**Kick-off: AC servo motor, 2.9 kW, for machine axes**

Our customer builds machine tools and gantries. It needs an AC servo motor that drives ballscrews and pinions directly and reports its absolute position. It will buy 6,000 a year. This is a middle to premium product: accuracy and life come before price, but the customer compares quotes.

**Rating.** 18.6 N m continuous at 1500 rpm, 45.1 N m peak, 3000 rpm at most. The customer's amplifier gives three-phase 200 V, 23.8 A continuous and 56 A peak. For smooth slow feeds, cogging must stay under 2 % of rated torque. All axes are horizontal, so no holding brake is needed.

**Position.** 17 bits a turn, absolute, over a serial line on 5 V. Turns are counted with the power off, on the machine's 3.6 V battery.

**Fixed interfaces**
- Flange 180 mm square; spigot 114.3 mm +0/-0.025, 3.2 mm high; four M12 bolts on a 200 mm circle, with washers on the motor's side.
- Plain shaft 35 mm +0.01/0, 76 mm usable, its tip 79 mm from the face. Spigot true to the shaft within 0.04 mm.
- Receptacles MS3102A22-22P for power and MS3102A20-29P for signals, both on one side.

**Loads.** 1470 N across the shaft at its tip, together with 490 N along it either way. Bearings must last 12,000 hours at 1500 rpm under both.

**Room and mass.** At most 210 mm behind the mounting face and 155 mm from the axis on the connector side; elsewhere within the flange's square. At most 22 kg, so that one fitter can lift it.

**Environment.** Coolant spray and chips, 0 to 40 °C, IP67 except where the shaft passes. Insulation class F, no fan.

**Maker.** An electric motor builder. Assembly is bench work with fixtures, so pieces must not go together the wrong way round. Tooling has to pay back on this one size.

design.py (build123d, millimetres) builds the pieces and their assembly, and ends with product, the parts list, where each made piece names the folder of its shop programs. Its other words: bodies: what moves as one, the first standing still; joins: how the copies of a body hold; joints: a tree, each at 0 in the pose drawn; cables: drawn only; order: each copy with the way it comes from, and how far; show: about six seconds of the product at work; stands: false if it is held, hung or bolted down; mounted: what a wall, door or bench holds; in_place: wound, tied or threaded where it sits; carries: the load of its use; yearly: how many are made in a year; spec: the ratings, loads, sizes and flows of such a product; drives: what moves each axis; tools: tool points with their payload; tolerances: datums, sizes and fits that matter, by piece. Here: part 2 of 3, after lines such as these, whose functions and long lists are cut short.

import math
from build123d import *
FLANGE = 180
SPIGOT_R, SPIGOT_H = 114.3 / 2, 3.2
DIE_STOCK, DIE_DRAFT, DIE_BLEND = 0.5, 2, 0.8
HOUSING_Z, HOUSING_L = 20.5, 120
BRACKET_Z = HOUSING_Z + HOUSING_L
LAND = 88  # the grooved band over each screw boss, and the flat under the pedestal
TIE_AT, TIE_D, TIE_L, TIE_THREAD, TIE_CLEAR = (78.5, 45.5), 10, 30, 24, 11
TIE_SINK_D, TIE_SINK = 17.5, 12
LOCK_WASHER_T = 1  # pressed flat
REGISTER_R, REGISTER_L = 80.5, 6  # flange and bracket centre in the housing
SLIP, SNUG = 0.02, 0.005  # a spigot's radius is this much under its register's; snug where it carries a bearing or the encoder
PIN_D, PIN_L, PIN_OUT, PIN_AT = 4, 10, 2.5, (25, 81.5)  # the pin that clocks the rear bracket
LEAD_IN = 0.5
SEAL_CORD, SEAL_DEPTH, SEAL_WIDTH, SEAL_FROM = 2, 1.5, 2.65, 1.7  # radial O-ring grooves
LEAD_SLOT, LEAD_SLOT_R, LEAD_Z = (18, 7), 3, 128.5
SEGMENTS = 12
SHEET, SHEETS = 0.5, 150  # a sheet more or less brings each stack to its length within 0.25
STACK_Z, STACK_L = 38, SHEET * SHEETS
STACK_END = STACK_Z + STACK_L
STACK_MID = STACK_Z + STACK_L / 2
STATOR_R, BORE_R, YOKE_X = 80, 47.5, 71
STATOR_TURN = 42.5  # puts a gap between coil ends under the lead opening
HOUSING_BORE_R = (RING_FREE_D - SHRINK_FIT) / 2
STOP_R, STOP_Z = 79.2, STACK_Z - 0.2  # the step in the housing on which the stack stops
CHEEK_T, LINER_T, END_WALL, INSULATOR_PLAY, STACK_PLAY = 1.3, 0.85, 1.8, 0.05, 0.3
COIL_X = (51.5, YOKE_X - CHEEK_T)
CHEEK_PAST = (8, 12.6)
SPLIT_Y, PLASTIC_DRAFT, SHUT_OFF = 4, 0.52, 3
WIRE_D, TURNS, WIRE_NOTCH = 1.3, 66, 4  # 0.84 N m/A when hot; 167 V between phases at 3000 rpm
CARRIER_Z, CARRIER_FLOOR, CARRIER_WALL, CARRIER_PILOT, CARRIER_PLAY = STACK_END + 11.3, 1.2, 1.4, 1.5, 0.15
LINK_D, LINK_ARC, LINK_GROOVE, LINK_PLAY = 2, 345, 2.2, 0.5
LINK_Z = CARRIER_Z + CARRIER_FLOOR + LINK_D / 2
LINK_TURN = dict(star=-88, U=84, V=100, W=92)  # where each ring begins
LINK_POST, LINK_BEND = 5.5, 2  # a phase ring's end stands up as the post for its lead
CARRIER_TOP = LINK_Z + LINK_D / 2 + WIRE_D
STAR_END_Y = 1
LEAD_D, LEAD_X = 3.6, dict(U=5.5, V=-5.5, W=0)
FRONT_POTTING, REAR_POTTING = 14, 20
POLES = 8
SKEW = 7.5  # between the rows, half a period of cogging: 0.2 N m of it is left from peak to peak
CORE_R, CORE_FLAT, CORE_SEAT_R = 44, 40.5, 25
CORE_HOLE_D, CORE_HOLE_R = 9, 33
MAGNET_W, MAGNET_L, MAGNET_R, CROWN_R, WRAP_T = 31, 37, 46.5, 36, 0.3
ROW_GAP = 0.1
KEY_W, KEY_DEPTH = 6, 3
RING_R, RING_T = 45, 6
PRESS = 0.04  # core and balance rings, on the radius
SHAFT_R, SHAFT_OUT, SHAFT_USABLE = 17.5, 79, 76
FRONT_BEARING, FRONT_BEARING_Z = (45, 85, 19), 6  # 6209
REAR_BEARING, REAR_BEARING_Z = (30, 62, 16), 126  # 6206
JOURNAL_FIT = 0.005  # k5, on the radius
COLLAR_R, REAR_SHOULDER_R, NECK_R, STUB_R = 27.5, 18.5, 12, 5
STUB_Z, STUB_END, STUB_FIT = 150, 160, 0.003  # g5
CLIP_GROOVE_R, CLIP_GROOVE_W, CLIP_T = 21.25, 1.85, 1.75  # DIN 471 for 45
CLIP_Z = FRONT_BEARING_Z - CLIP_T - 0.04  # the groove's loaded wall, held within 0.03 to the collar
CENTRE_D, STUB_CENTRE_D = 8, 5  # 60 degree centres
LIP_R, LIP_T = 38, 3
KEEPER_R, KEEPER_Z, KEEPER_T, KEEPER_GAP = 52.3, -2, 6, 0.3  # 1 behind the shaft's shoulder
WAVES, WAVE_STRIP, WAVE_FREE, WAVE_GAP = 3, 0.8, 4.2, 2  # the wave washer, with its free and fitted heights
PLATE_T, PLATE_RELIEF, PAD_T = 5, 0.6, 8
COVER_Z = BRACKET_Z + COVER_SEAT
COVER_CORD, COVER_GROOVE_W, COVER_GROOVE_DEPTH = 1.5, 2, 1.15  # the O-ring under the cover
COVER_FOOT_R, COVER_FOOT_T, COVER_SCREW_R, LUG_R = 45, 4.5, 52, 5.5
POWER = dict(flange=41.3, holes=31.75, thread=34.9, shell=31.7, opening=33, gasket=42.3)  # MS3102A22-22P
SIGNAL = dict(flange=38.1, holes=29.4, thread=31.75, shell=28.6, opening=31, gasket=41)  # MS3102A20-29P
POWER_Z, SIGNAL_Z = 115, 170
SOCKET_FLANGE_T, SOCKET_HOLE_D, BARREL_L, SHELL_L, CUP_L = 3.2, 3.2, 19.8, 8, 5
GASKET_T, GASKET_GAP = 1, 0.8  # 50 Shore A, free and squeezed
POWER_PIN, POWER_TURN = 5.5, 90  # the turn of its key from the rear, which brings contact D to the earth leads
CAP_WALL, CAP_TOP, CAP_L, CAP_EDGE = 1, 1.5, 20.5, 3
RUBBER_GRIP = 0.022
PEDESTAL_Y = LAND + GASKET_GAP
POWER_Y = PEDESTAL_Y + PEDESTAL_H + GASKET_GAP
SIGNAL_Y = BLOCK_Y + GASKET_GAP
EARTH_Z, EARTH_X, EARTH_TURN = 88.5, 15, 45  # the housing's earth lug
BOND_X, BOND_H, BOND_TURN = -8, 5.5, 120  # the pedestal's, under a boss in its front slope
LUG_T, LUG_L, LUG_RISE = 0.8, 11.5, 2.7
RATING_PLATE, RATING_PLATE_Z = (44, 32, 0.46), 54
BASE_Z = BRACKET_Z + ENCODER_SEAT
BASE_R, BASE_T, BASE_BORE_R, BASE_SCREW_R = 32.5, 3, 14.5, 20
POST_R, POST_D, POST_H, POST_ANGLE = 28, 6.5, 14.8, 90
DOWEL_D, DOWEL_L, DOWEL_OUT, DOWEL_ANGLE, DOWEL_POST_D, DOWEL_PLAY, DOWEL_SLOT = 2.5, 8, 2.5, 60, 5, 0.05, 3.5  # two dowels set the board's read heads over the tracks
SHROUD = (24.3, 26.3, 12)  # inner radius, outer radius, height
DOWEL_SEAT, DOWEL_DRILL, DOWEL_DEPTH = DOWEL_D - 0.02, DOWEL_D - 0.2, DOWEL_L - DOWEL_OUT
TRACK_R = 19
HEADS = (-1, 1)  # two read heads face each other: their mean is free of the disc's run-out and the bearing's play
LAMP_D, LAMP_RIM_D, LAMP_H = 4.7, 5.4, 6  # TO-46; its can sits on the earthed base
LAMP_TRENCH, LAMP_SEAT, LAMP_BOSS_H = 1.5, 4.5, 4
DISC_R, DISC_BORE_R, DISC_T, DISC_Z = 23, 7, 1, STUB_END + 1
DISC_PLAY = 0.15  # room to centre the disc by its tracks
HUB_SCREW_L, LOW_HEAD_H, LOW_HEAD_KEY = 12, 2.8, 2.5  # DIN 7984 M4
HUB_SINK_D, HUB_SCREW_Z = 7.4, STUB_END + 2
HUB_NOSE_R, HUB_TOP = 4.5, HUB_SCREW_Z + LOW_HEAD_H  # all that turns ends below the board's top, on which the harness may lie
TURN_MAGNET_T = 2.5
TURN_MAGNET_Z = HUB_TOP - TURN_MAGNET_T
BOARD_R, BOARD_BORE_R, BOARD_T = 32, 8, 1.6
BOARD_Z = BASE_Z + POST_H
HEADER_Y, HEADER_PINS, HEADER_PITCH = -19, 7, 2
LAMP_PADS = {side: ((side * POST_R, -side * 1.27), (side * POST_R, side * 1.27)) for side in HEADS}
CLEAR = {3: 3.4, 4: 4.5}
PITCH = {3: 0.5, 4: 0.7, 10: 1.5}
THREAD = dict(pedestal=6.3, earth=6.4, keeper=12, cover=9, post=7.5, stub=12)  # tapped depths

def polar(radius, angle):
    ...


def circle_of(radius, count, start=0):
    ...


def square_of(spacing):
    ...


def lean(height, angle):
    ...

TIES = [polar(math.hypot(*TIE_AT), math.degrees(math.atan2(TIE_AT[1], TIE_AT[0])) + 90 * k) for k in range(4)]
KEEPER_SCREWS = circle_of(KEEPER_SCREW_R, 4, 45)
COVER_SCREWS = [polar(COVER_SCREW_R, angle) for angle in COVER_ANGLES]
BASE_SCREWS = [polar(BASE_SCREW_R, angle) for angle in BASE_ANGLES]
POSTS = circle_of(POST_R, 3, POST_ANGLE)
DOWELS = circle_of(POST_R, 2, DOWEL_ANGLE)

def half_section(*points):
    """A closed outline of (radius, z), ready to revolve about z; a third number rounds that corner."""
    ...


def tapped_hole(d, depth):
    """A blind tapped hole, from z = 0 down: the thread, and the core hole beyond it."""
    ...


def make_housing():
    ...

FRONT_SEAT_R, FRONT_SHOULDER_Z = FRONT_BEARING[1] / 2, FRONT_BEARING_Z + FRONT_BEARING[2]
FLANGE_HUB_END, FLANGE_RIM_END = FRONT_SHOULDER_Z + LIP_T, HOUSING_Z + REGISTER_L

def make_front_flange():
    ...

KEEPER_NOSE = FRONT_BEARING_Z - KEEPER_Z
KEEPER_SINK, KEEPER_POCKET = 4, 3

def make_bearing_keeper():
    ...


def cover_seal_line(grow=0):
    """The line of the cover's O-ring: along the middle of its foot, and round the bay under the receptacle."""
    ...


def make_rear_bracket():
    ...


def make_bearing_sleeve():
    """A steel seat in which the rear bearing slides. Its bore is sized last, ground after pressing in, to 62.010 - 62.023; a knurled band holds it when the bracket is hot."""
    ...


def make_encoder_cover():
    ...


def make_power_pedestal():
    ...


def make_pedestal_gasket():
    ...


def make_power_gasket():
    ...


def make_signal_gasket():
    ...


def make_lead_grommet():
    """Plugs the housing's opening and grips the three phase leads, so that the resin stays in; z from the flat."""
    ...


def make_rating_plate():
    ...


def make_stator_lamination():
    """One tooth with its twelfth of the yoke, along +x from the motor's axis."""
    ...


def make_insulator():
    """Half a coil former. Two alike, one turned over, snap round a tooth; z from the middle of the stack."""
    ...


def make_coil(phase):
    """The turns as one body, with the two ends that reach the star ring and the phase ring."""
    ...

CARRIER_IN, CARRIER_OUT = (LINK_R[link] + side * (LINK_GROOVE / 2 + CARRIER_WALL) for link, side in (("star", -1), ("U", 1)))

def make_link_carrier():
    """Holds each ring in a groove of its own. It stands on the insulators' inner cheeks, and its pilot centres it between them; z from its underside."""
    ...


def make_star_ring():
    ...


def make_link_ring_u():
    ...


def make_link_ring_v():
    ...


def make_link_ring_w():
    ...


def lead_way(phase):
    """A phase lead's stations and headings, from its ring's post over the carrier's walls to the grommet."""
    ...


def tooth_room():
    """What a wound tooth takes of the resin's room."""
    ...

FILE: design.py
def make_front_potting():
    """Epoxy round the winding's front end, formed by the foot of the potting mandrel; z from the stack's end, outward."""
    # It is one pour with the rear potting, through the slots between the coils
    outer, step = STOP_R - 0.02, STACK_Z - FLANGE_RIM_END - 2.5
    with BuildPart() as potting:
        revolve(half_section((BORE_R, 0), (outer, 0), (outer, step), (74.3, step), (74.3, FRONT_POTTING), (68, FRONT_POTTING), (56, 9.8), (BORE_R, 8.8)), Axis.Z)
        with Locations((0, 0, -STACK_L / 2)), PolarLocations(0, SEGMENTS, -STATOR_TURN):
            add(tooth_room(), mode=Mode.SUBTRACT)
    return potting.part


def make_rear_potting():
    """Epoxy between mandrel and housing, poured level over the rings and the leads' joints; z from the stack's end."""
    # The carrier, its rings and the coil ends that cross it are left out of it as plain rooms
    low, floor, top, seat = (z - STACK_END for z in (CARRIER_Z - 0.02, CARRIER_Z + CARRIER_FLOOR, CARRIER_TOP + 0.02, STACK_END + CHEEK_PAST[0] - CARRIER_PILOT - 0.02))
    inner, cross = COIL_X[0] - CHEEK_T - CARRIER_PLAY - CARRIER_WALL - 0.02, top + WIRE_D + 0.1
    with BuildPart() as potting:
        add(make_ring(HOUSING_BORE_R - 0.02, BORE_R, REAR_POTTING))
        with Locations((0, 0, -STACK_L / 2)), PolarLocations(0, SEGMENTS, STATOR_TURN):
            add(tooth_room(), mode=Mode.SUBTRACT)
        revolve(half_section((inner, seat), (CARRIER_IN + CARRIER_WALL + 0.2, seat), (CARRIER_IN + CARRIER_WALL + 0.2, low), (CARRIER_OUT + 0.02, low), (CARRIER_OUT + 0.02, top),
                             (CARRIER_IN - 0.5, top), (CARRIER_IN - 0.5, low - 1.5), (inner, low - 1.5)), Axis.Z, mode=Mode.SUBTRACT)
        with PolarLocations(0, SEGMENTS, STATOR_TURN), Locations((YOKE_X + 0.2, (STAR_END_Y + SPLIT_Y) / 2, cross)):
            Box(YOKE_X - CARRIER_IN, SPLIT_Y - STAR_END_Y + WIRE_D + 0.2, WIRE_D + 0.3, align=(Align.MAX, Align.CENTER, Align.MAX), mode=Mode.SUBTRACT)
            Box(4.4, SPLIT_Y - STAR_END_Y + WIRE_D + 0.2, cross - 2, align=(Align.MAX, Align.CENTER, Align.MAX), mode=Mode.SUBTRACT)
        # The three phase leads are cast in, with their posts
        for phase in LEAD_X:
            (x, y, z), (_, rim, _), (out_x, out_y, out_z) = (point for point, _ in lead_way(phase))
            with Locations((x, y - LINK_D / 2, floor)):
                Cylinder(LINK_D / 2 + 0.3, LINK_POST + LINK_D / 2 + 0.05, align=(Align.CENTER, Align.CENTER, Align.MIN), mode=Mode.SUBTRACT)
            with BuildLine():
                straight = Line((x, y - 0.3, z - STACK_END), (x, rim, z - STACK_END))
                Spline(straight @ 1, (out_x, out_y + 0.5, out_z - STACK_END), tangents=((0, 1, 0), (0, 1, 0)))
            with BuildSketch(Plane(straight @ 0, z_dir=(0, 1, 0))):
                Circle(LEAD_D / 2 + 0.15)
            sweep(mode=Mode.SUBTRACT)
    return potting.part


# ======== Rotor

FRONT_JOURNAL_R, REAR_JOURNAL_R = FRONT_BEARING[0] / 2 + JOURNAL_FIT, REAR_BEARING[0] / 2 + JOURNAL_FIT
SEAT_R, SEAT_FROM, SEAT_TO = CORE_SEAT_R + PRESS, STACK_Z - RING_T, STACK_END + RING_T + 1.5
SHOULDER_Z, NECK_Z = SHAFT_USABLE - SHAFT_OUT, REAR_BEARING_Z + REAR_BEARING[2] + 1
# Output end: 35 +0.01/0, plain, for a clamping coupling
SHAFT_FRONT = [(SHAFT_R - 1, -SHAFT_OUT), (SHAFT_R, 1 - SHAFT_OUT), (SHAFT_R, SHOULDER_Z), (FRONT_JOURNAL_R - LEAD_IN, SHOULDER_Z), (FRONT_JOURNAL_R, SHOULDER_Z + LEAD_IN),
               (FRONT_JOURNAL_R, FRONT_SHOULDER_Z), (COLLAR_R - LEAD_IN, FRONT_SHOULDER_Z), (COLLAR_R, FRONT_SHOULDER_Z + LEAD_IN), (COLLAR_R, SEAT_FROM)]
SHAFT_REAR = [(STUB_R - STUB_FIT - LEAD_IN, STUB_END), (STUB_R - STUB_FIT, STUB_END - LEAD_IN), (STUB_R - STUB_FIT, STUB_Z), (NECK_R - LEAD_IN, STUB_Z), (NECK_R, STUB_Z - LEAD_IN), (NECK_R, NECK_Z),
              (REAR_JOURNAL_R - LEAD_IN, NECK_Z), (REAR_JOURNAL_R, NECK_Z - LEAD_IN), (REAR_JOURNAL_R, REAR_BEARING_Z), (REAR_SHOULDER_R, REAR_BEARING_Z), (REAR_SHOULDER_R, SEAT_TO),
              (SEAT_R - LEAD_IN, SEAT_TO), (SEAT_R, SEAT_TO - 1.2), (SEAT_R, SEAT_FROM)]
SHAFT_FILLETS = {(SHAFT_R, SHOULDER_Z): 1, (FRONT_JOURNAL_R, FRONT_SHOULDER_Z): 0.8, (REAR_JOURNAL_R, REAR_BEARING_Z): 0.8, (REAR_SHOULDER_R, SEAT_TO): 1}
KEYWAY_FROM = STACK_Z - 1


def make_shaft():
    with BuildPart() as shaft:
        with BuildSketch(Plane.XZ) as section:
            with BuildLine():
                Polyline((0, lean(CENTRE_D / 2, 60) - SHAFT_OUT), (CENTRE_D / 2, -SHAFT_OUT), *SHAFT_FRONT, *reversed(SHAFT_REAR),
                         (STUB_CENTRE_D / 2, STUB_END), (0, STUB_END - lean(STUB_CENTRE_D / 2, 60)), close=True)
            make_face()
            for corner, radius in SHAFT_FILLETS.items():
                fillet(section.vertices().sort_by_distance(corner)[0], radius)
            with Locations((CLIP_GROOVE_R, CLIP_Z)):
                Rectangle(5, CLIP_GROOVE_W, align=Align.MIN, mode=Mode.SUBTRACT)
        revolve(axis=Axis.Z)
        # The keyway clocks the laminations and backs up their press fit
        with BuildSketch(Plane.YZ.offset(CORE_SEAT_R - KEY_DEPTH)), Locations((0, (KEYWAY_FROM + SEAT_TO + KEY_W) / 2)):
            SlotCenterToCenter(SEAT_TO + KEY_W - KEYWAY_FROM, KEY_W, rotation=90)
        extrude(amount=KEY_DEPTH + 1, mode=Mode.SUBTRACT)
        with Locations((0, 0, STUB_END)):
            add(tapped_hole(4, THREAD["stub"]), mode=Mode.SUBTRACT)
    return shaft.part


def make_rotor_lamination():
    """Its poles stand half the skew off its key: the rear half of the stack is turned over."""
    with BuildPart() as lamination:
        with BuildSketch():
            Circle(CORE_R)
            with PolarLocations(CORE_FLAT, POLES, SKEW / 2):
                Rectangle(10, MAGNET_W + 0.2, align=(Align.MIN, Align.CENTER), mode=Mode.SUBTRACT)
            with PolarLocations(CORE_HOLE_R, POLES, SKEW / 2):
                Circle(CORE_HOLE_D / 2, mode=Mode.SUBTRACT)
            Circle(CORE_SEAT_R, mode=Mode.SUBTRACT)
            with Locations((CORE_SEAT_R - KEY_DEPTH + 0.4, 0)):
                Rectangle(KEY_DEPTH, KEY_W - 0.1, align=(Align.MIN, Align.CENTER))
        extrude(amount=SHEET)
    return lamination.part


def crowned_outline(radius):
    """The outline over the eight magnets' crowns."""
    with BuildSketch() as outline:
        RegularPolygon(MAGNET_R - CROWN_R, POLES)
        offset(amount=radius)
    return outline.sketch


def make_magnet():
    with BuildPart() as magnet:
        with BuildSketch():
            with Locations((CORE_FLAT + 0.03, 0)):
                Rectangle(10, MAGNET_W, align=(Align.MIN, Align.CENTER))
            add(crowned_outline(CROWN_R), mode=Mode.INTERSECT)
        extrude(amount=MAGNET_L)
    return magnet.part


def make_magnet_wrap():
    with BuildPart() as wrap:
        with BuildSketch():
            add(crowned_outline(CROWN_R + WRAP_T))
            add(crowned_outline(CROWN_R), mode=Mode.SUBTRACT)
        extrude(amount=MAGNET_L)
    return wrap.part


def make_balance_ring():
    """Closes the core's end."""
    # The holes that balancing drills into its face differ from rotor to rotor, and are left off
    with BuildPart() as ring:
        Cylinder(RING_R, RING_T, align=(Align.CENTER, Align.CENTER, Align.MIN))
        Hole(CORE_SEAT_R)
        chamfer(ring.edges().filter_by(GeomType.CIRCLE), LEAD_IN)
    return ring.part


# ======== Encoder

BASE_RIM = [(BASE_R - SNUG - LEAD_IN, 0), (BASE_R - SNUG, LEAD_IN), (BASE_R - SNUG, BASE_T)]


def base_casting():
    inner, outer, high = SHROUD
    with BuildPart() as casting:
        revolve(half_section((BASE_BORE_R - DIE_STOCK - 0.3, -DIE_STOCK), (BASE_R + DIE_STOCK + 0.2, -DIE_STOCK), (BASE_R + DIE_STOCK, BASE_T), (outer + 0.35, BASE_T, DIE_BLEND),
                             (outer - 0.1, high), (inner + 0.2, high), (inner - 0.4, BASE_T, DIE_BLEND), (BASE_BORE_R - DIE_STOCK, BASE_T)), Axis.Z)
        for places, d in ((POSTS, POST_D), (DOWELS, DOWEL_POST_D)):
            with Locations(*places), Locations((0, 0, BASE_T)):
                Cone(d / 2 + 0.4, d / 2, POST_H + DIE_STOCK - BASE_T, align=(Align.CENTER, Align.CENTER, Align.MIN))
        with Locations(*[(side * (TRACK_R + 0.5), 0, BASE_T) for side in HEADS]):
            Cone(4.8, 4.5, LAMP_BOSS_H, align=(Align.CENTER, Align.CENTER, Align.MIN))
        # The ways out for the lamps' leads
        with BuildSketch(Plane.XY.offset(LAMP_TRENCH)), PolarLocations(TRACK_R - 1.5, len(HEADS)):
            Rectangle(11.5, 3.6, align=(Align.MIN, Align.CENTER))
        extrude(amount=high, taper=-4, mode=Mode.SUBTRACT)
    return casting.part


def make_encoder_base():
    with BuildPart() as base:
        add(base_casting())
        revolve(half_section((0, -1), (BASE_R + 2, -1), (BASE_R + 2, BASE_T), *reversed(BASE_RIM), (0, 0)), Axis.Z, mode=Mode.SUBTRACT)
        split(bisect_by=Plane.XY.offset(POST_H), keep=Keep.BOTTOM)
        Hole(BASE_BORE_R)
        with Locations(*BASE_SCREWS):
            Hole(CLEAR[3] / 2)
        with Locations(*POSTS), Locations((0, 0, POST_H)):
            add(tapped_hole(3, THREAD["post"]), mode=Mode.SUBTRACT)
        with Locations(*DOWELS), Locations((0, 0, POST_H)):
            Hole(DOWEL_SEAT / 2, DOWEL_DEPTH)
            Hole(DOWEL_DRILL / 2, DOWEL_DEPTH + 0.6)
        with Locations(*[(side * TRACK_R, 0, LAMP_SEAT) for side in HEADS]):
            Cylinder(LAMP_RIM_D / 2 + 0.05, 10, align=(Align.CENTER, Align.CENTER, Align.MIN), mode=Mode.SUBTRACT)
    return base.part


HUB_OUTSIDE = [(HUB_NOSE_R - 0.3, HUB_TOP), (HUB_NOSE_R, HUB_TOP - 0.3), (HUB_NOSE_R, TURN_MAGNET_Z), (DISC_BORE_R - DISC_PLAY - 0.3, TURN_MAGNET_Z),
               (DISC_BORE_R - DISC_PLAY, TURN_MAGNET_Z - 0.3), (DISC_BORE_R - DISC_PLAY, DISC_Z), (12, DISC_Z)]
HUB_UNDERSIDE = [(7.7, STUB_Z + 1), (8, STUB_Z + 1.3), (8, DISC_Z - 2), (12, DISC_Z - 2)]


def make_encoder_hub():
    """z from the shaft's rear end."""
    with BuildPart() as hub:
        outline = [(CLEAR[4] / 2, STUB_END), (CLEAR[4] / 2, HUB_SCREW_Z), (HUB_SINK_D / 2, HUB_SCREW_Z), (HUB_SINK_D / 2, HUB_TOP),
                   *HUB_OUTSIDE, *reversed(HUB_UNDERSIDE), (STUB_R + 0.3, STUB_Z + 1), (STUB_R, STUB_Z + 1.3), (STUB_R, STUB_END)]
        revolve(half_section(*[(r, z - STUB_END) for r, z in outline]), Axis.Z)
    return hub.part


def make_encoder_board():
    with BuildPart() as board:
        with BuildSketch():
            Circle(BOARD_R)
            Circle(BOARD_BORE_R, mode=Mode.SUBTRACT)
            with Locations(*POSTS):
                Circle(1.6, mode=Mode.SUBTRACT)
            with Locations(DOWELS[0]):
                Circle((DOWEL_D + DOWEL_PLAY) / 2, mode=Mode.SUBTRACT)
            with Locations(DOWELS[1]):
                SlotOverall(DOWEL_SLOT, DOWEL_D + DOWEL_PLAY, rotation=DOWEL_ANGLE, mode=Mode.SUBTRACT)
        extrude(amount=BOARD_T)
    return board.part


# ======== Bought parts


def make_ring(outer, inner, height):
    with BuildPart() as ring:
        Cylinder(outer, height, align=(Align.CENTER, Align.CENTER, Align.MIN))
        Hole(inner)
    return ring.part


def make_bearing_ring(size, inner):
    """The inner ring with its raceway, or the outer ring with the ball track and the seals."""
    bore, outside, width = size[0] / 2, size[1] / 2, size[2]
    land, pitch, ball = bore + 0.32 * (outside - bore), (bore + outside) / 2, 0.3 * (outside - bore)
    with BuildPart() as ring:
        if inner:
            revolve(half_section((bore, 1), (bore + 1, 0), (land, 0), (land, width), (bore + 1, width), (bore, width - 1)), Axis.Z)
        else:
            rim = outside - (land - bore)
            revolve(half_section((land + 0.3, 0.5), (rim, 0.5), (rim, 0), (outside - 1, 0), (outside, 1), (outside, width - 1), (outside - 1, width),
                                 (rim, width), (rim, width - 0.5), (land + 0.3, width - 0.5)), Axis.Z)
        with Locations((0, 0, width / 2)):
            Torus(pitch, ball + 0.02 * inner, mode=Mode.SUBTRACT if inner else Mode.ADD)
    return ring.part


def make_snap_ring():
    with BuildPart() as ring:
        with BuildSketch():
            with Locations((-1, 0)):
                Circle(CLIP_GROOVE_R + 3.7)
            with Locations((CLIP_GROOVE_R + 3, 0)):
                RectangleRounded(7, 15, 2.5)
            Circle(CLIP_GROOVE_R, mode=Mode.SUBTRACT)
            with Locations((CLIP_GROOVE_R + 3, 0)):
                Rectangle(12, 3, mode=Mode.SUBTRACT)
                with GridLocations(0, 8.5, 1, 2):
                    Circle(1.25, mode=Mode.SUBTRACT)
        extrude(amount=CLIP_T)
    return ring.part


def make_wave_washer():
    """Pressed down from its free height to the gap behind the bearing."""
    outer, inner, strip = REAR_BEARING[1] / 2 - 0.5, REAR_BEARING[1] / 2 - 5, WAVE_STRIP
    levels = (0, 0, 1, 1) * WAVES
    with BuildPart() as washer:
        for k, level in enumerate(levels):
            sections, following = [], levels[(k + 1) % len(levels)]
            for step, z in ((k, level), (k + 0.5, (level + following) / 2), (k + 1, following)):
                with BuildSketch(Plane.XZ.rotated((0, 0, 360 / len(levels) * step))) as section, Locations((inner, z * (WAVE_GAP - strip))):
                    Rectangle(outer - inner, strip, align=Align.MIN)
                sections.append(section.sketch)
            loft(sections)
    return washer.part


def make_o_ring(bore):
    with BuildPart() as ring:
        Torus((bore + SEAL_CORD) / 2, SEAL_CORD / 2)
    return ring.part


def make_cover_o_ring():
    """A round O-ring, as it lies in its groove."""
    line = cover_seal_line().wire()
    with BuildPart() as ring:
        with BuildSketch(Plane(line @ 0, z_dir=line % 0)):
            Circle(COVER_CORD / 2)
        sweep(path=line)
    return ring.part


def make_spring_pin():
    """As it sits in its hole, from z = 0 down."""
    with BuildPart() as pin:
        Cylinder(PIN_D / 2 + 0.03, PIN_L, align=(Align.CENTER, Align.CENTER, Align.MAX))
        chamfer(pin.edges().filter_by(GeomType.CIRCLE), 0.3)
        Hole(PIN_D / 2 - 0.8)
        Box(0.3, PIN_D, 2 * PIN_L + 1, align=(Align.CENTER, Align.MIN, Align.CENTER), mode=Mode.SUBTRACT)
    return pin.part


def make_dowel():
    """m6, from z = 0 down."""
    with BuildPart() as dowel:
        Cylinder(DOWEL_D / 2 + 0.004, DOWEL_L, align=(Align.CENTER, Align.CENTER, Align.MAX))
        chamfer(dowel.edges().filter_by(GeomType.CIRCLE), 0.3)
    return dowel.part


def make_socket_screw(d, length, low=False):
    head, key = {4: (7, 3), 10: (16, 8)}[d]
    high, key = (LOW_HEAD_H, LOW_HEAD_KEY) if low else (d, key)
    with BuildPart() as screw:
        revolve(half_section((0, -length), (d / 2 - 0.5, -length), (d / 2, 0.5 - length), (d / 2, 0), (head / 2, 0), (head / 2, high - 0.1 * d), (head / 2 - 0.1 * d, high), (0, high)), Axis.Z)
        with BuildSketch(Plane.XY.offset(high)):
            RegularPolygon(key / 2, 6, major_radius=False)
        extrude(amount=-0.55 * d, mode=Mode.SUBTRACT)
    return screw.part


def make_pan_screw(d, length):
    head, high = {3: (5.6, 2.4), 4: (8, 3.1)}[d]
    with BuildPart() as screw:
        Cylinder(head / 2, high, align=(Align.CENTER, Align.CENTER, Align.MIN))
        fillet(screw.edges().sort_by(Axis.Z)[-1], 0.55 * high)
        Cylinder(d / 2, length, align=(Align.CENTER, Align.CENTER, Align.MAX))
        with BuildSketch(Plane.XY.offset(high)):
            Rectangle(d, 0.22 * d)
            Rectangle(0.22 * d, d)
        extrude(amount=-0.6 * high, mode=Mode.SUBTRACT)
    return screw.part


# Inserts 22-22 and 20-29, seen on their pins with the key along +y: the letters run clockwise from the key
POWER_PINS = dict(zip("ADCB", square_of(2 * POWER_PIN)))
SIGNAL_PINS = dict(zip("AMLKJHGFEDCB" + "NTSRP", circle_of(9.5, 12, 90) + circle_of(4.7, 5, 90)))


def make_receptacle(size, pins, pin_d):
    """Box receptacle with solder cups; z from the underside of its flange."""
    # Shell, insert and contacts are one body, and the coupling thread is plain
    top = SOCKET_FLANGE_T + BARREL_L
    with BuildPart() as receptacle:
        with BuildSketch():
            RectangleRounded(size["flange"], size["flange"], 3)
            with Locations(*square_of(size["holes"])):
                Circle(SOCKET_HOLE_D / 2, mode=Mode.SUBTRACT)
        extrude(amount=SOCKET_FLANGE_T)
        barrel = size["thread"] / 2
        revolve(half_section((0, -SHELL_L), (size["shell"] / 2, -SHELL_L), (size["shell"] / 2, 1), (barrel, 1), (barrel, top - 1), (barrel - 1, top), (barrel - 2.5, top), (barrel - 2.5, 5), (0, 5)), Axis.Z)
        with Locations((0, barrel - 2.8, 11)):
            Box(2, 2, 14)  # the key that clocks the plug
        with BuildSketch(Plane.XY.offset(-SHELL_L - CUP_L)), Locations(*pins.values()):
            Circle(pin_d / 2)
        extrude(amount=SHELL_L + CUP_L + top - 3)
    return receptacle.part


def make_cap(size):
    """z from the inside of its top; the soft skirt is under size and stretches over the thread."""
    bore = size["thread"] / 2 * (1 - RUBBER_GRIP)
    with BuildPart() as cap:
        with Locations((0, 0, CAP_TOP)):
            Cylinder(size["thread"] / 2 + CAP_WALL, CAP_L, align=(Align.CENTER, Align.CENTER, Align.MAX))
        fillet(cap.edges().sort_by(Axis.Z)[-1], CAP_EDGE)
        revolve(half_section((0, 0), (bore - 1, 0), (bore, -1), (bore, -CAP_L), (0, -CAP_L)), Axis.Z, mode=Mode.SUBTRACT)
    return cap.part


def make_earth_lug():
    # Its teeth are left off
    with BuildPart() as lug:
        with BuildSketch():
            Circle(4)
            Rectangle(9, 5, align=(Align.MAX, Align.CENTER))
            Circle(2.15, mode=Mode.SUBTRACT)
        extrude(amount=LUG_T)
        with BuildSketch(Plane.YZ.offset(-LUG_L)), Locations((0, LUG_RISE)):
            Circle(LUG_RISE - 0.1)
        extrude(amount=6)
    return lug.part


def make_lamp():
    with BuildPart() as lamp:
        Cylinder(LAMP_D / 2, LAMP_H, align=(Align.CENTER, Align.CENTER, Align.MIN))
        fillet(lamp.edges().sort_by(Axis.Z)[-1], 1.5)
        Cylinder(LAMP_RIM_D / 2, 0.5, align=(Align.CENTER, Align.CENTER, Align.MIN))
    return lamp.part


HEADER, PLUG_W = (HEADER_PITCH * (HEADER_PINS + 2), 5, 6.6), HEADER_PITCH * HEADER_PINS + 1.8  # JST PH


def make_header():
    with BuildPart() as header:
        Box(*HEADER, align=(Align.CENTER, Align.CENTER, Align.MIN))
        with Locations((0, 0, HEADER[2])):
            Box(PLUG_W - 1, HEADER[1] - 1.4, 10, mode=Mode.SUBTRACT)
            with Locations((0, HEADER[1] / 2, 0)):
                Box(6, 2, 8, mode=Mode.SUBTRACT)  # the slot for the plug's key
    return header.part


def make_plug():
    with BuildPart() as plug:
        Box(PLUG_W - 1, HEADER[1] - 1.36, 5, align=(Align.CENTER, Align.CENTER, Align.MAX))
        Box(PLUG_W, HEADER[1] - 0.5, 2, align=(Align.CENTER, Align.CENTER, Align.MIN))
        with Locations((0, HEADER[1] / 2 - 0.6, -1.5)):
            Box(5.8, 1, 4)
    return plug.part



MOTOR = Location((0, 0, FLANGE / 2), (0, 90, 0))
FLIP = Rot(180, 0, 0)
TOOTH_ANGLES = [STATOR_TURN + 360 / SEGMENTS * k for k in range(SEGMENTS)]
ROWS = ((STACK_MID - ROW_GAP / 2 - MAGNET_L, SKEW / 2), (STACK_MID + ROW_GAP / 2, -SKEW / 2))  # z and turn
MAGNET_PLACES = [(z, turn + 360 / POLES * k) for z, turn in ROWS for k in range(POLES)]
PHASES = "WVU"  # from tooth to tooth: fed in the order U, V, W, the shaft turns forward, anticlockwise seen from the load
FRONT_SEAL_Z, REAR_SEAL_Z = HOUSING_Z + SEAL_FROM + SEAL_WIDTH / 2, BRACKET_Z - SEAL_FROM - SEAL_WIDTH / 2
BOARD_TOP = BOARD_Z + BOARD_T
GASKET_SINK = (GASKET_T + GASKET_GAP) / 2


def at(z, xy=(0, 0), turn=0):
    """A place along the motor's axis."""
    return MOTOR * Location((*xy, z), (0, 0, turn))


def beside(y, z, xy=(0, 0)):
    """A place on the connector side, facing outward."""
    return MOTOR * Location(Plane((0, y, z), x_dir=(-1, 0, 0), z_dir=(0, 1, 0))) * Pos(*xy)


EARTH_SEATS = [beside(LAND, EARTH_Z, (-EARTH_X, 0)) * Rot(0, 0, EARTH_TURN + 180), beside(PEDESTAL_Y + BOND_H, EARTH_Z, (-BOND_X, 0)) * Rot(0, 0, BOND_TURN + 180) * FLIP]

if __name__ == "__main__":
    stator_lamination, rotor_lamination, insulator, magnet = make_stator_lamination(), make_rotor_lamination(), make_insulator(), make_magnet()
    coil_u, coil_v, coil_w, magnet_wrap, balance_ring = make_coil("U"), make_coil("V"), make_coil("W"), make_magnet_wrap(), make_balance_ring()
    tie_screw, lock_washer, screw_m4, screw_m3 = make_socket_screw(TIE_D, TIE_L), make_ring(8, 5.25, LOCK_WASHER_T), make_socket_screw(4, 12), make_pan_screw(3, 8)
    pedestal_screw, housing_seal = make_pan_screw(3, 35), make_o_ring(2 * (REGISTER_R - SEAL_DEPTH))
    dowel, lamp, earth_lug, earth_screw, sealing_screw = make_dowel(), make_lamp(), make_earth_lug(), make_pan_screw(4, 6), make_pan_screw(3, 8)
    assembly = Compound(children=[
        at(HOUSING_Z) * make_housing(),  # Housing-1
        at(0) * make_front_flange(),  # Front flange-1
        at(KEEPER_Z) * make_bearing_keeper(),  # Bearing keeper-1
        at(BRACKET_Z) * make_rear_bracket(),  # Rear bracket-1
        at(REAR_BEARING_Z) * make_bearing_sleeve(),  # Bearing sleeve-1
        at(COVER_Z) * make_encoder_cover(),  # Encoder cover-1
        beside(PEDESTAL_Y, POWER_Z) * make_power_pedestal(),  # Power pedestal-1
        beside(LAND, RATING_PLATE_Z) * make_rating_plate(),  # Rating plate-1
        *[at(STACK_Z + SHEET * k, turn=a) * stator_lamination for a in TOOTH_ANGLES for k in range(SHEETS)],  # Stator lamination
        *[at(STACK_MID, turn=a) * Rot(over, 0, 0) * insulator for a in TOOTH_ANGLES for over in (0, 180)],  # Insulator
        *[at(STACK_MID, turn=a) * coil_u for a in TOOTH_ANGLES[2::3]],  # Stator coil U
        *[at(STACK_MID, turn=a) * coil_v for a in TOOTH_ANGLES[1::3]],  # Stator coil V
        *[at(STACK_MID, turn=a) * coil_w for a in TOOTH_ANGLES[0::3]],  # Stator coil W
        at(CARRIER_Z) * make_link_carrier(),  # Link carrier-1
        at(LINK_Z, turn=LINK_TURN["star"]) * make_star_ring(),  # Star ring-1
        at(LINK_Z, turn=LINK_TURN["U"]) * make_link_ring_u(),  # Link ring U-1
        at(LINK_Z, turn=LINK_TURN["V"]) * make_link_ring_v(),  # Link ring V-1
        at(LINK_Z, turn=LINK_TURN["W"]) * make_link_ring_w(),  # Link ring W-1
        at(STACK_Z) * FLIP * make_front_potting(),  # Front potting-1
        at(STACK_END) * make_rear_potting(),  # Rear potting-1
        at(0) * make_shaft(),  # Shaft-1
        *[at(STACK_Z + SHEET * k) * rotor_lamination for k in range(SHEETS // 2)],  # Rotor lamination
        *[at(STACK_MID + SHEET * (k + 1)) * FLIP * rotor_lamination for k in range(SHEETS // 2)],  # Rotor lamination
        *[at(z, turn=turn) * magnet for z, turn in MAGNET_PLACES[0::2]],  # Rotor magnet north
        *[at(z, turn=turn) * magnet for z, turn in MAGNET_PLACES[1::2]],  # Rotor magnet south
        *[at(z, turn=turn) * magnet_wrap for z, turn in ROWS],  # Magnet wrap
        *[at(z) * balance_ring for z in (SEAT_FROM, STACK_END)],  # Balance ring
        at(FRONT_BEARING_Z) * make_bearing_ring(FRONT_BEARING, inner=True),  # Front bearing inner ring-1
        at(FRONT_BEARING_Z) * make_bearing_ring(FRONT_BEARING, inner=False),  # Front bearing outer ring-1
        at(REAR_BEARING_Z) * make_bearing_ring(REAR_BEARING, inner=True),  # Rear bearing inner ring-1
        at(REAR_BEARING_Z) * make_bearing_ring(REAR_BEARING, inner=False),  # Rear bearing outer ring-1
        at(CLIP_Z) * make_snap_ring(),  # Snap ring-1
        at(REAR_BEARING_Z + REAR_BEARING[2]) * make_wave_washer(),  # Wave washer-1
        *[at(z) * housing_seal for z in (FRONT_SEAL_Z, REAR_SEAL_Z)],  # Housing O-ring
        at(COVER_Z - COVER_GROOVE_DEPTH / 2) * make_cover_o_ring(),  # Cover O-ring-1
        at(BRACKET_Z + PIN_OUT, PIN_AT) * make_spring_pin(),  # Bracket pin-1
        *[at(TIE_SINK, xy) * FLIP * lock_washer for xy in TIES],  # Lock washer
        *[at(BRACKET_Z + PAD_T, xy) * lock_washer for xy in TIES],  # Lock washer
        *[at(TIE_SINK - LOCK_WASHER_T, xy) * FLIP * tie_screw for xy in TIES],  # Tie screw
        *[at(BRACKET_Z + PAD_T + LOCK_WASHER_T, xy) * tie_screw for xy in TIES],  # Tie screw
        *[at(KEEPER_Z + KEEPER_SINK, xy) * FLIP * screw_m4 for xy in KEEPER_SCREWS],  # Keeper screw with thread lock
        *[at(COVER_Z + COVER_FOOT_T, xy) * screw_m4 for xy in COVER_SCREWS],  # Cover screw with thread lock
        at(BASE_Z) * make_encoder_base(),  # Encoder base-1
        *[at(BASE_Z + BASE_T, xy) * screw_m3 for xy in BASE_SCREWS],  # Encoder screw with thread lock
        *[at(BASE_Z + LAMP_SEAT, (side * TRACK_R, 0)) * lamp for side in HEADS],  # Encoder lamp
        *[at(BOARD_Z + DOWEL_OUT, xy) * dowel for xy in DOWELS],  # Board dowel
        at(STUB_END) * make_encoder_hub(),  # Encoder hub-1
        at(DISC_Z) * make_ring(DISC_R, DISC_BORE_R, DISC_T),  # Encoder code disc-1

        at(TURN_MAGNET_Z) * make_ring(DISC_BORE_R, HUB_NOSE_R + 0.05, TURN_MAGNET_T),  # Turn magnet-1
        at(HUB_SCREW_Z) * make_socket_screw(4, HUB_SCREW_L, low=True),  # Hub screw with thread lock-1
        at(BOARD_Z) * make_encoder_board(),  # Encoder board-1
        *[at(BOARD_TOP, xy) * screw_m3 for xy in POSTS],  # Encoder screw with thread lock
        at(BOARD_TOP, (0, HEADER_Y)) * make_header(),  # Board header-1
        at(BOARD_TOP + HEADER[2], (0, HEADER_Y)) * make_plug(),  # Harness plug-1
        *[seat * earth_lug for seat in EARTH_SEATS],  # Earth lug
        *[seat * Pos(0, 0, LUG_T) * earth_screw for seat in EARTH_SEATS],  # Earth screw
        beside(LAND, LEAD_Z) * make_lead_grommet(),  # Lead grommet-1
        beside(PEDESTAL_Y - GASKET_SINK, POWER_Z) * make_pedestal_gasket(),  # Pedestal gasket-1
        beside(POWER_Y - GASKET_SINK, POWER_Z) * make_power_gasket(),  # Power gasket-1
        beside(SIGNAL_Y - GASKET_SINK, SIGNAL_Z) * make_signal_gasket(),  # Signal gasket-1
        beside(POWER_Y, POWER_Z) * Rot(0, 0, POWER_TURN) * make_receptacle(POWER, POWER_PINS, 3.6),  # Power receptacle-1
        beside(SIGNAL_Y, SIGNAL_Z) * make_receptacle(SIGNAL, SIGNAL_PINS, 1.6),  # Signal receptacle-1
        *[beside(POWER_Y + SOCKET_FLANGE_T, POWER_Z, xy) * pedestal_screw for xy in square_of(POWER["holes"])],  # Pedestal screw with thread lock
        *[beside(SIGNAL_Y + SOCKET_FLANGE_T, SIGNAL_Z, xy) * sealing_screw for xy in square_of(SIGNAL["holes"])],  # Sealing screw with thread lock
        beside(POWER_Y + SOCKET_FLANGE_T + BARREL_L, POWER_Z) * make_cap(POWER),  # Power cap-1
        beside(SIGNAL_Y + SOCKET_FLANGE_T + BARREL_L, SIGNAL_Z) * make_cap(SIGNAL),  # Signal cap-1
    ])

REAR, FRONT, OUT, IN = [1, 0, 0], [-1, 0, 0], [0, 1, 0], [0, -1, 0]
RATED_NM, PEAK_NM, TOP_RPM = 18.6, 45.1, 3000
RADIAL_N, THRUST_N = 1470, 490


def place(x, y, z):
    """Motor coordinates as the product's."""
    return [round(z, 2), round(y, 2), round(FLANGE / 2 - x, 2)]


def way(x, y, z):
    return [round(z, 4), round(y, 4), round(-x, 4)]


def wire(d, colour, *stations):
    return {"d": d, "finish": colour + " plastic", "through": [["frame", place(*point), way(*heading)] for point, heading in stations]}


def copies(name, count, first=1):
    return [f"{name}-{first + k}" for k in range(count)]


def put(names, side, travel):
    return {"put": names if isinstance(names, list) else [names], "from": side, "travel": travel}


def tooth_stack(k):
    return copies("Stator lamination", SHEETS, k * SHEETS + 1)


def coil_on(k):
    return f"Stator coil {PHASES[k % 3]}-{k // 3 + 1}"


def wound_segment(k):
    """Stack a tooth, snap the two insulators round it, and wind it."""
    first, *rest = tooth_stack(k)
    sides = [way(*polar(1, TOOTH_ANGLES[k] + turn), 0) for turn in (90, -90)]
    return {"group": f"segment {k + 1}", "steps": [{"put": [first]}, *[put(sheet, REAR, 2) for sheet in rest],
                                                  *[put(half, side, 30) for half, side in zip(copies("Insulator", 2, 2 * k + 1), sides)],
                                                  {"put": [coil_on(k)], "in_place": "wound"}]}


def made(folder, material, finish):
    return {"folder": folder, "material": material, "finish": finish}


def bought(name, material, finish, grams, **more):
    return {"bought": name, "material": material, "finish": finish, "grams": grams, **more}


def self_sealing(length, grams):
    return bought(f"self-sealing pan head screw M3 x {length}, O-ring under the head", "mild steel S235", "zinc steel", grams,
                  threads=[{"male": True, "d": 3, "pitch": PITCH[3], "from": [0, 0, 0], "to": [0, 0, -length]}])


BLACK = "#17181c paint"
CORE = copies("Rotor lamination", SHEETS)
MAGNETS = [f"Rotor magnet {('north', 'south')[k % 2]}-{k // 2 + 1}" for k in range(len(MAGNET_PLACES))]  # by turns, and alike in both rows
WRAPS = copies("Magnet wrap", len(ROWS))
COILS = [coil_on(k) for k in range(SEGMENTS)]
COIL_WIRE = f"enamelled copper winding wire {WIRE_D} mm, class F, {TURNS} turns, 200 V 6 A"
FRONT_6209, REAR_6206 = "ball bearing 6209-2RS C3, 45 x 85 x 19", "ball bearing 6206-2RS C3, 30 x 62 x 16"
RESIN = "two-part epoxy potting resin, class F"
RING = {"star": "Star ring-1", **{phase: f"Link ring {phase}-1" for phase in PHASES}}
POWER_CUP_Y, SIGNAL_CUP_Y, PLUG_TOP = POWER_Y - SHELL_L - CUP_L, SIGNAL_Y - SHELL_L - CUP_L, BOARD_TOP + HEADER[2] + 2
UP, BACK = (0, 1, 0), (0, 0, 1)

HARNESS_WAY = ((14, -19, 0), (24, -9, 90), (14, 1, 180), (-14, 1, 180), (-24, 11, 90), (-14, 21, 0), (0, 33, 90))  # x, y and heading


def cup(pin, y, z, turn=0):
    """The mouth of a contact's solder cup, in motor coordinates."""
    across, along, _ = (Rot(0, 0, turn) * Pos(pin)).position
    return -across, y, z + along


POWER_CUPS = {letter: cup(pin, POWER_CUP_Y, POWER_Z, POWER_TURN) for letter, pin in POWER_PINS.items()}


def earth_lead(x, y, turn, last_heading):
    out, along = polar(1, turn)
    return wire(LEAD_D, "green", ((x - LUG_L * out, y, EARTH_Z + LUG_L * along), (-out, 0, along)), (POWER_CUPS["D"], last_heading))


# The power leads are cut 25 longer, to be soldered clear of the pedestal, and are stowed in it
phase_leads = [wire(LEAD_D, colour, *lead_way(phase), ((LEAD_X[phase], LAND, LEAD_Z), UP), (POWER_CUPS[letter], heading))
               for phase, colour, letter, heading in (("U", "red", "A", (0, 1, -1.5)), ("V", "white", "B", (0, 1, -1.5)), ("W", "blue", "C", (-0.6, 0.4, -1)))]
earth_leads = [earth_lead(EARTH_X, LAND + LUG_RISE, EARTH_TURN, (0.3, 1, 0.4)), earth_lead(BOND_X, PEDESTAL_Y + BOND_H - LUG_RISE, BOND_TURN, (0.3, 1, 0.4))]
# The harness is soldered to its receptacle beforehand, and lies in an S of 150 mm: the cover can be held beside the board to plug it in
harness = [wire(1.1, colour, ((x, HEADER_Y, PLUG_TOP), BACK), *[((*xy, PLUG_TOP + 7.5 - 0.55 * x), (*polar(1, heading), 0)) for *xy, heading in HARNESS_WAY],
                (cup(SIGNAL_PINS[letter], SIGNAL_CUP_Y, SIGNAL_Z), UP))
           for x, colour, letter in zip([HEADER_PITCH * (k - HEADER_PINS // 2) for k in range(HEADER_PINS)], ("red", "black", "orange", "white", "blue", "yellow", "green"), "HGTSCDJ")]
lamp_leads = [wire(0.8, colour, ((side * TRACK_R, y, BASE_Z + LAMP_SEAT), (0, 0, -1)), (((x + side * TRACK_R) / 2, y, BASE_Z + LAMP_TRENCH + 0.5), (side, 0, 0)),
                   ((x, y, BASE_Z + LAMP_SEAT + 2), BACK), ((x, y, BOARD_Z), BACK))
              for side in HEADS for (x, y), colour in zip(LAMP_PADS[side], ("black", "red"))]

product = {
    "name": "AC servo motor 2.9 kW with absolute encoder",
    "yearly": 6000,
    "pieces": {
        "Housing": made("housing", "aluminium 6063-T6", BLACK),
        "Front flange": made("front_flange", "cast iron", BLACK),
        "Bearing keeper": made("bearing_keeper", "aluminium A380", "aluminium"),
        "Rear bracket": made("rear_bracket", "aluminium A380", BLACK),
        "Bearing sleeve": made("bearing_sleeve", "steel C45", "steel"),
        "Encoder cover": made("encoder_cover", "aluminium A380", BLACK),
        "Power pedestal": made("power_pedestal", "aluminium A380", BLACK),
        "Rating plate": made("rating_plate", "aluminium 1050-H14", "aluminium"),
        "Stator lamination": made("stator_lamination", "electrical steel M400-50A", "steel"),
        "Insulator": made("insulator", "PBT-GF30 V0", "#e8e2d0 plastic"),
        "Link carrier": made("link_carrier", "PBT-GF30 V0", "#e8e2d0 plastic"),
        "Star ring": made("star_ring", "copper", "copper"),
        **{f"Link ring {phase}": made(f"link_ring_{phase.lower()}", "copper", "copper") for phase in PHASES},
        "Shaft": made("shaft", "steel C45", "steel"),
        "Rotor lamination": made("rotor_lamination", "electrical steel M400-50A", "steel"),
        "Balance ring": made("balance_ring", "aluminium 6061-T6", "aluminium"),
        "Encoder base": made("encoder_base", "aluminium A380", "aluminium"),
        "Encoder hub": made("encoder_hub", "stainless steel 303", "stainless steel"),
        "Encoder board": made("encoder_board", "FR4", "green plastic"),
        "Lead grommet": made("lead_grommet", "rubber NBR", "black rubber"),
        "Pedestal gasket": made("pedestal_gasket", "rubber NBR", "black rubber"),
        "Power gasket": made("power_gasket", "rubber NBR", "black rubber"),
        "Signal gasket": made("signal_gasket", "rubber NBR", "black rubber"),
        # Wire, resin and banding tape are what is bought; they are wound or poured here, and each is drawn as one body
        **{f"Stator coil {phase}": bought(COIL_WIRE, "copper", "copper", 169) for phase in PHASES},
        "Front potting": bought(RESIN, "epoxy", "#7a4a1c plastic", 115),
        "Rear potting": bought(RESIN, "epoxy", "#7a4a1c plastic", 250),
        **{f"Rotor magnet {pole}": bought(f"sintered NdFeB magnet N38SH, loaf 37 x 31 x 6, nickel plated, {pole} pole at the crown", "neodymium", "nickel", 42)
           for pole in ("north", "south")},
        "Magnet wrap": bought("glass-fibre banding tape with epoxy, 0.3 mm", "glass fibre", "#c9b46a plastic", 6.5),
        # Balls, cage and seals are drawn as part of the outer ring
        "Front bearing inner ring": bought(FRONT_6209, "bearing steel 100Cr6", "steel", 125),
        "Front bearing outer ring": bought(FRONT_6209, "bearing steel 100Cr6", "steel", 295),
        "Rear bearing inner ring": bought(REAR_6206, "bearing steel 100Cr6", "steel", 58),
        "Rear bearing outer ring": bought(REAR_6206, "bearing steel 100Cr6", "steel", 142),
        "Snap ring": bought("circlip DIN 471 45 x 1.75", "spring steel", "blackened steel", 8, flexible=True),
        "Wave washer": bought(f"wave spring washer 61 x 52 x {WAVE_STRIP}, {WAVES} waves, free height {WAVE_FREE}, 175 N at {WAVE_GAP}", "spring steel", "blackened steel", 5, flexible=True),
        "Housing O-ring": {"bought": f"ORING {2 * (REGISTER_R - SEAL_DEPTH):g}x{SEAL_CORD}", "material": "rubber NBR"},
        "Cover O-ring": bought(f"nitrile O-ring 95 x {COVER_CORD}", "rubber NBR", "black rubber", 0.7),
        "Bracket pin": bought(f"slotted spring pin ISO 8752 {PIN_D} x {PIN_L}", "spring steel", "blackened steel", 0.6),
        "Board dowel": bought(f"dowel pin ISO 8734 {DOWEL_D} m6 x {DOWEL_L}", "stainless steel 420", "stainless steel", 0.2),
        "Lock washer": bought("serrated conical spring washer S10, 16 x 10.5 x 1", "spring steel", "#5c584e paint", 1),
        "Tie screw": {"bought": f"ISO4762 M{TIE_D}x{TIE_L}", "finish": "#5c584e paint"},
        "Keeper screw with thread lock": {"bought": "ISO4762 M4x12"},
        "Cover screw with thread lock": {"bought": "ISO4762 M4x12"},
        "Hub screw with thread lock": bought(f"low head socket screw DIN 7984 M4 x {HUB_SCREW_L}, class 8.8", "bolt steel 23MnB4", "blackened steel", 1.6,
                                             threads=[{"male": True, "d": 4, "pitch": PITCH[4], "from": [0, 0, 0], "to": [0, 0, -HUB_SCREW_L]}]),
        "Encoder screw with thread lock": {"bought": "ISO7045 M3x8", "finish": "zinc steel"},
        # These close the screw holes of both receptacles
        "Pedestal screw with thread lock": self_sealing(35, 2.1),
        "Sealing screw with thread lock": self_sealing(8, 0.7),
        "Earth screw": {"bought": "ISO7045 M4x6", "finish": "zinc steel"},
        "Earth lug": bought("toothed crimp ring terminal M4, 2.5 to 6 mm2, for the earth wire", "copper", "tin", 1.2),
        "Encoder lamp": bought("infrared LED 850 nm 20 mA with collimating lens, TO-46, both leads isolated from the can", "glass", "clear", 0.4),
        "Encoder code disc": bought("chrome-on-glass absolute encoder code disc 46 x 14 x 1, 17 bit", "glass", "chrome", 4),
        "Turn magnet": bought("ferrite ring magnet 14 x 9 x 2.5, two poles across", "ferrite", "dark grey plastic", 1),
        "Board header": bought("JST PH header B7B-PH-SM4-TB, 7 pins, 2 A", "PA6", "#e8e2d0 plastic", 0.6),
        "Harness plug": bought("JST PH keyed plug PHR-7, 7 pins, 2 A", "PA6", "orange plastic", 0.4),
        "Power receptacle": bought("box receptacle MS3102A22-22P, 4 pins, 250 V 46 A", "aluminium", "#4b4e48 paint", 42),
        "Signal receptacle": bought("box receptacle MS3102A20-29P, 17 pins, 13 A", "aluminium", "#4b4e48 paint", 34),
        "Power cap": bought("push-on dust cap for shell 22", "TPE", "#1b1c22 plastic", 3),
        "Signal cap": bought("push-on dust cap for shell 20", "TPE", "#1b1c22 plastic", 3),
    },
    "bodies": {
        "frame": ["Housing-1"],
        "rotor": ["Shaft-1", *CORE, *MAGNETS, *WRAPS, *copies("Balance ring", 2), "Front bearing inner ring-1", "Rear bearing inner ring-1", "Snap ring-1",
                  "Encoder hub-1", "Encoder code disc-1", "Turn magnet-1", "Hub screw with thread lock-1"],
    },
    "joins": [
        # The laminations carry bonding varnish and are baked into stacks.
        *[[a, b, "glue"] for stack in (*map(tooth_stack, range(SEGMENTS)), CORE) for a, b in zip(stack, stack[1:])],
        *[[*copies("Insulator", 2, 2 * k + 1), "snap"] for k in range(SEGMENTS)],
        # Each coil is wound tight on its two insulators
        *[[COILS[k], half, "tie"] for k in range(SEGMENTS) for half in copies("Insulator", 2, 2 * k + 1)],
        *[[COILS[k], RING[link], "solder"] for k in range(SEGMENTS) for link in ("star", PHASES[k % 3])],
        *[[potting, other, "glue"] for potting in ("Front potting-1", "Rear potting-1") for other in ("Housing-1", *COILS)],
        ["Rear potting-1", "Link carrier-1", "glue"],
        *[[potting, tooth_stack(k)[end], "glue"] for potting, end in (("Front potting-1", 0), ("Rear potting-1", -1)) for k in range(SEGMENTS)],
        *[[piece, "Shaft-1", "press"] for piece in (*CORE, *copies("Balance ring", 2), "Front bearing inner ring-1", "Rear bearing inner ring-1")],
        *[[magnet_copy, other, "glue"] for row, half in enumerate((CORE[:SHEETS // 2], CORE[SHEETS // 2:])) for magnet_copy in MAGNETS[row * POLES:(row + 1) * POLES]
          for other in (half[2], half[SHEETS // 4], half[-3], WRAPS[row])],
        ["Balance ring-1", CORE[0], "glue"],
        ["Balance ring-2", CORE[-1], "glue"],
        ["Bracket pin-1", "Housing-1", "press"],
        *[[pin, "Encoder base-1", "press"] for pin in copies("Board dowel", 2)],
        ["Snap ring-1", "Shaft-1", "snap"],
        ["Bearing sleeve-1", "Rear bracket-1", "press"],
        ["Encoder code disc-1", "Encoder hub-1", "glue"],  # an elastic adhesive, as glass and steel grow unlike
        ["Turn magnet-1", "Encoder hub-1", "glue"],
        *[[lamp_copy, "Encoder base-1", "glue"] for lamp_copy in copies("Encoder lamp", 2)],
        ["Board header-1", "Encoder board-1", "solder"],
        ["Harness plug-1", "Board header-1", "press"],  # a friction lock that a hand pulls off
        ["Lead grommet-1", "Housing-1", "press"],
        ["Rating plate-1", "Housing-1", "glue"],
        ["Power cap-1", "Power receptacle-1", "press"],
        ["Signal cap-1", "Signal receptacle-1", "press"],
    ],
    "joints": [{"name": "shaft", "type": "hinge", "on": "frame", "moves": "rotor", "at": place(0, 0, 0), "axis": FRONT}],
    "drives": [{"joint": "shaft", "by": ["Stator coil U-1", "Rotor magnet north-1"], "rated": RATED_NM, "peak": PEAK_NM, "speed": TOP_RPM * 6, "brake": False}],
    "tools": [{"on": "Shaft-1", "at": place(0, 0, SHOULDER_Z - SHAFT_USABLE / 2), "payload_kg": round(RADIAL_N / 9.81)}],
    # Supply rails; all come from the amplifier in its cabinet, whose contactor and stop circuit cut the power:
    #   three-phase 200 V, 23.8 A rated and 56 A peak: power pins A, B, C -> leads of 3.5 mm2 -> rings U, V, W -> coils -> star ring
    #   protective earth: power pin D -> two green leads of 3.5 mm2 -> earth lugs on bare spots of housing and pedestal
    #   5 V, 0.1 A at most: signal pins H, G -> harness -> encoder board -> the two encoder lamps by their leads
    #   3.6 V battery, 20 uA: signal pins T, S -> harness -> resistor and low-leakage diode -> the board's turn counter; the controller reads the battery's voltage
    #   position: the board's RS-485 driver -> harness -> signal pins C, D; frame ground: pin J -> harness -> a board screw
    # There is no brake, fan or other sensor.
    "cables": [*phase_leads, *earth_leads, *harness, *lamp_leads],
    # Screw torques in N m: tie 30, cover and hub 2, keeper and earth 1.2, pedestal 0.6, the other M3 0.5.
    "order": [
        # A collet closes the segments round a mandrel, and holds them until the epoxy in their joints has cured; then the ring is gauged
        *wound_segment(0)["steps"],
        *[step for k in range(1, SEGMENTS) for step in (wound_segment(k), put(f"@segment {k + 1}", REAR, 115))],
        # The coil ends stand upright until carrier and rings lie in place, and are then folded over and soldered
        {"group": "links", "steps": [{"put": ["Link carrier-1"]}, *[put(ring, REAR, 10) for ring in RING.values()]]},
        put("@links", REAR, 15),
        # Each lead is wrapped round its post and soldered, and the winding is surge-tested; the leads stand upright while the housing goes on
        put("Housing-1", FRONT, 120),  # warmed to 150 C
        put("Lead grommet-1", OUT, 15),  # over the leads, which are fed out through the opening first
        # One pour under vacuum, from the rear: the stator stands on a PTFE-coated mandrel that fills its bore, and whose foot seals in the rough front register.
        # After curing, both registers and end faces are turned to size, true to the stator's bore, and the housing is painted.
        {"put": ["Front potting-1", "Rear potting-1"], "in_place": "poured"},
        put("Bracket pin-1", REAR, 15),
        # Stacked on a keyed arbor and baked: rods on its base and lid fit the holes of the front and the rear sheets only if these lie right
        {"group": "core", "steps": [{"put": [CORE[0]]}, *[put(sheet, REAR, 2) for sheet in CORE[1:]]]},
        {"group": "rotor", "steps": [
            {"put": ["Shaft-1"]},
            *[put(piece, REAR, 130) for piece in ("Balance ring-1", "@core", "Balance ring-2")],
            *[put(magnet_copy, way(*polar(1, turn), 0), 15) for magnet_copy, (_, turn) in zip(MAGNETS, MAGNET_PLACES)],
            *[{"put": [wrap], "in_place": "wound"} for wrap in WRAPS],
            put(["Rear bearing inner ring-1", "Rear bearing outer ring-1"], REAR, 40)]},
        {"group": "front end", "steps": [
            {"put": ["Front flange-1"]},
            put(["Front bearing inner ring-1", "Front bearing outer ring-1"], FRONT, 35),
            put("@rotor", REAR, 115),
            put("Snap ring-1", FRONT, 90),
            put("Bearing keeper-1", FRONT, 90),
            put(copies("Keeper screw with thread lock", 4), FRONT, 25),
            put("Housing O-ring-1", REAR, 145)]},
        put("@front end", FRONT, 150),
        put(copies("Lock washer", 4), FRONT, 20),
        put(copies("Tie screw", 4), FRONT, 50),
        {"group": "rear end", "steps": [
            {"put": ["Rear bracket-1"]},
            # The sleeve is pressed in as turned; then the bracket is held by its housing spigot, the sleeve's bore is ground to size, and both are washed
            put("Bearing sleeve-1", FRONT, 25),
            put("Wave washer-1", FRONT, 25),
            put("Housing O-ring-2", FRONT, 20)]},
        put("@rear end", REAR, 40),
        put(copies("Lock washer", 4, 5), REAR, 10),
        put(copies("Tie screw", 4, 5), REAR, 40),
        put("Earth lug-1", OUT, 10),
        put("Earth screw-1", OUT, 15),
        put("Pedestal gasket-1", OUT, 15),
        {"group": "pedestal", "steps": [{"put": ["Power pedestal-1"]}, put("Earth lug-2", IN, 15), put("Earth screw-2", IN, 15)]},
        put("@pedestal", OUT, 20),
        put("Power gasket-1", OUT, 10),
        put("Power receptacle-1", OUT, 25),
        put(copies("Pedestal screw with thread lock", 4), OUT, 45),
        {"group": "base", "steps": [{"put": ["Encoder base-1"]}, put(copies("Board dowel", 2), REAR, 10), put(copies("Encoder lamp", 2), REAR, 20)]},
        put("@base", REAR, 20),
        put(copies("Encoder screw with thread lock", 3), REAR, 25),
        # The hub turns on an arbor under a microscope, and the disc is nudged until its tracks run true within 0.003 before the adhesive is cured
        {"group": "disc", "steps": [{"put": ["Encoder hub-1"]}, put("Encoder code disc-1", REAR, 10), put("Turn magnet-1", REAR, 10)]},
        put("@disc", REAR, 20),
        put("Hub screw with thread lock-1", REAR, 25),
        {"group": "board", "steps": [{"put": ["Encoder board-1"]}, put("Board header-1", REAR, 10)]},
        put("@board", REAR, 15),
        put(copies("Encoder screw with thread lock", 3, 4), REAR, 20),
        put("Cover O-ring-1", REAR, 35),
        # The receptacle comes with its harness, whose plug passes through gasket and opening
        {"group": "cover", "steps": [
            {"put": ["Encoder cover-1"]},
            put("Signal gasket-1", OUT, 10),
            put("Signal receptacle-1", OUT, 25),
            put(copies("Sealing screw with thread lock", 4), OUT, 35)]},
        put("Harness plug-1", REAR, 15),
        put("@cover", REAR, 45),
        put(copies("Cover screw with thread lock", 4), REAR, 60),
        # The encoder's zero, and its error against a master encoder, are stored through the receptacle
        put(["Power cap-1", "Signal cap-1", "Rating plate-1"], OUT, 25),
    ],
    "show": [{"move": {"shaft": 720}, "seconds": 2}, {"move": {"shaft": 630}, "seconds": 0.7}, {"move": {"shaft": 540}, "seconds": 0.7}, {"move": {"shaft": -720}, "seconds": 2.6}],
    "tolerances": {
        "Shaft": {"general": "ISO 2768-mK", "datums": [[COLLAR_R - 2, 0, FRONT_SHOULDER_Z], [FRONT_JOURNAL_R, 0, 15]],
                  "features": [{"at": [FRONT_JOURNAL_R, 0, 15], "size": "js5", "ra": 0.4}, {"at": [REAR_JOURNAL_R, 0, REAR_BEARING_Z + 8], "size": "js5", "position": 0.015, "ra": 0.4},
                               {"at": [SHAFT_R, 0, -SHAFT_USABLE / 2], "size": [0, 0.01], "position": 0.02, "ra": 0.8}, {"at": [-SEAT_R, 0, STACK_MID], "size": "js6"},
                               {"at": [STUB_R - STUB_FIT, 0, STUB_END - 4], "size": "h5", "position": 0.015}, {"at": [STUB_R - 1.5, 0, STUB_END], "place": 0.1},
                               {"at": [CLIP_GROOVE_R + 0.6, 0, CLIP_Z], "place": 0.03}, {"at": [SHAFT_R + 3, 0, SHOULDER_Z], "place": 0.1}]},
        "Front flange": {"general": "ISO 2768-mK", "datums": [[85, 0, 0], [SPIGOT_R, 0, -SPIGOT_H / 2]],
                         "features": [{"at": [SPIGOT_R, 0, -SPIGOT_H / 2], "size": [-0.025, 0]}, {"at": [FRONT_SEAT_R, 0, 15], "size": "H6", "position": 0.025, "ra": 1.6},
                                      {"at": [REGISTER_R - SNUG, 0, HOUSING_Z + 1], "size": "js6", "position": 0.03},
                                      {"at": [LIP_R + 2, 0, FRONT_SHOULDER_Z], "place": 0.05}, {"at": [83, 0, HOUSING_Z], "place": 0.05}]},
        "Housing": {"general": "ISO 2768-mK", "datums": [[83, 0, 0], [REGISTER_R, 0, 4]],
                    "features": [{"at": [REGISTER_R, 0, 4], "size": "H6"}, {"at": [REGISTER_R, 0, HOUSING_L - 4], "size": "H6", "position": 0.03},
                                 {"at": [HOUSING_BORE_R, 0, HOUSING_L / 2], "size": "H7", "position": 0.04}, {"at": [83, 0, HOUSING_L], "place": 0.05}]},
        "Bearing keeper": {"general": "ISO 2768-mK", "datums": [[LIP_R + 2, 0, KEEPER_NOSE], [FRONT_SEAT_R - SLIP, 0, KEEPER_T + 1]],
                           "features": [{"at": [FRONT_SEAT_R - SLIP, 0, KEEPER_T + 1], "size": "h8"}]},
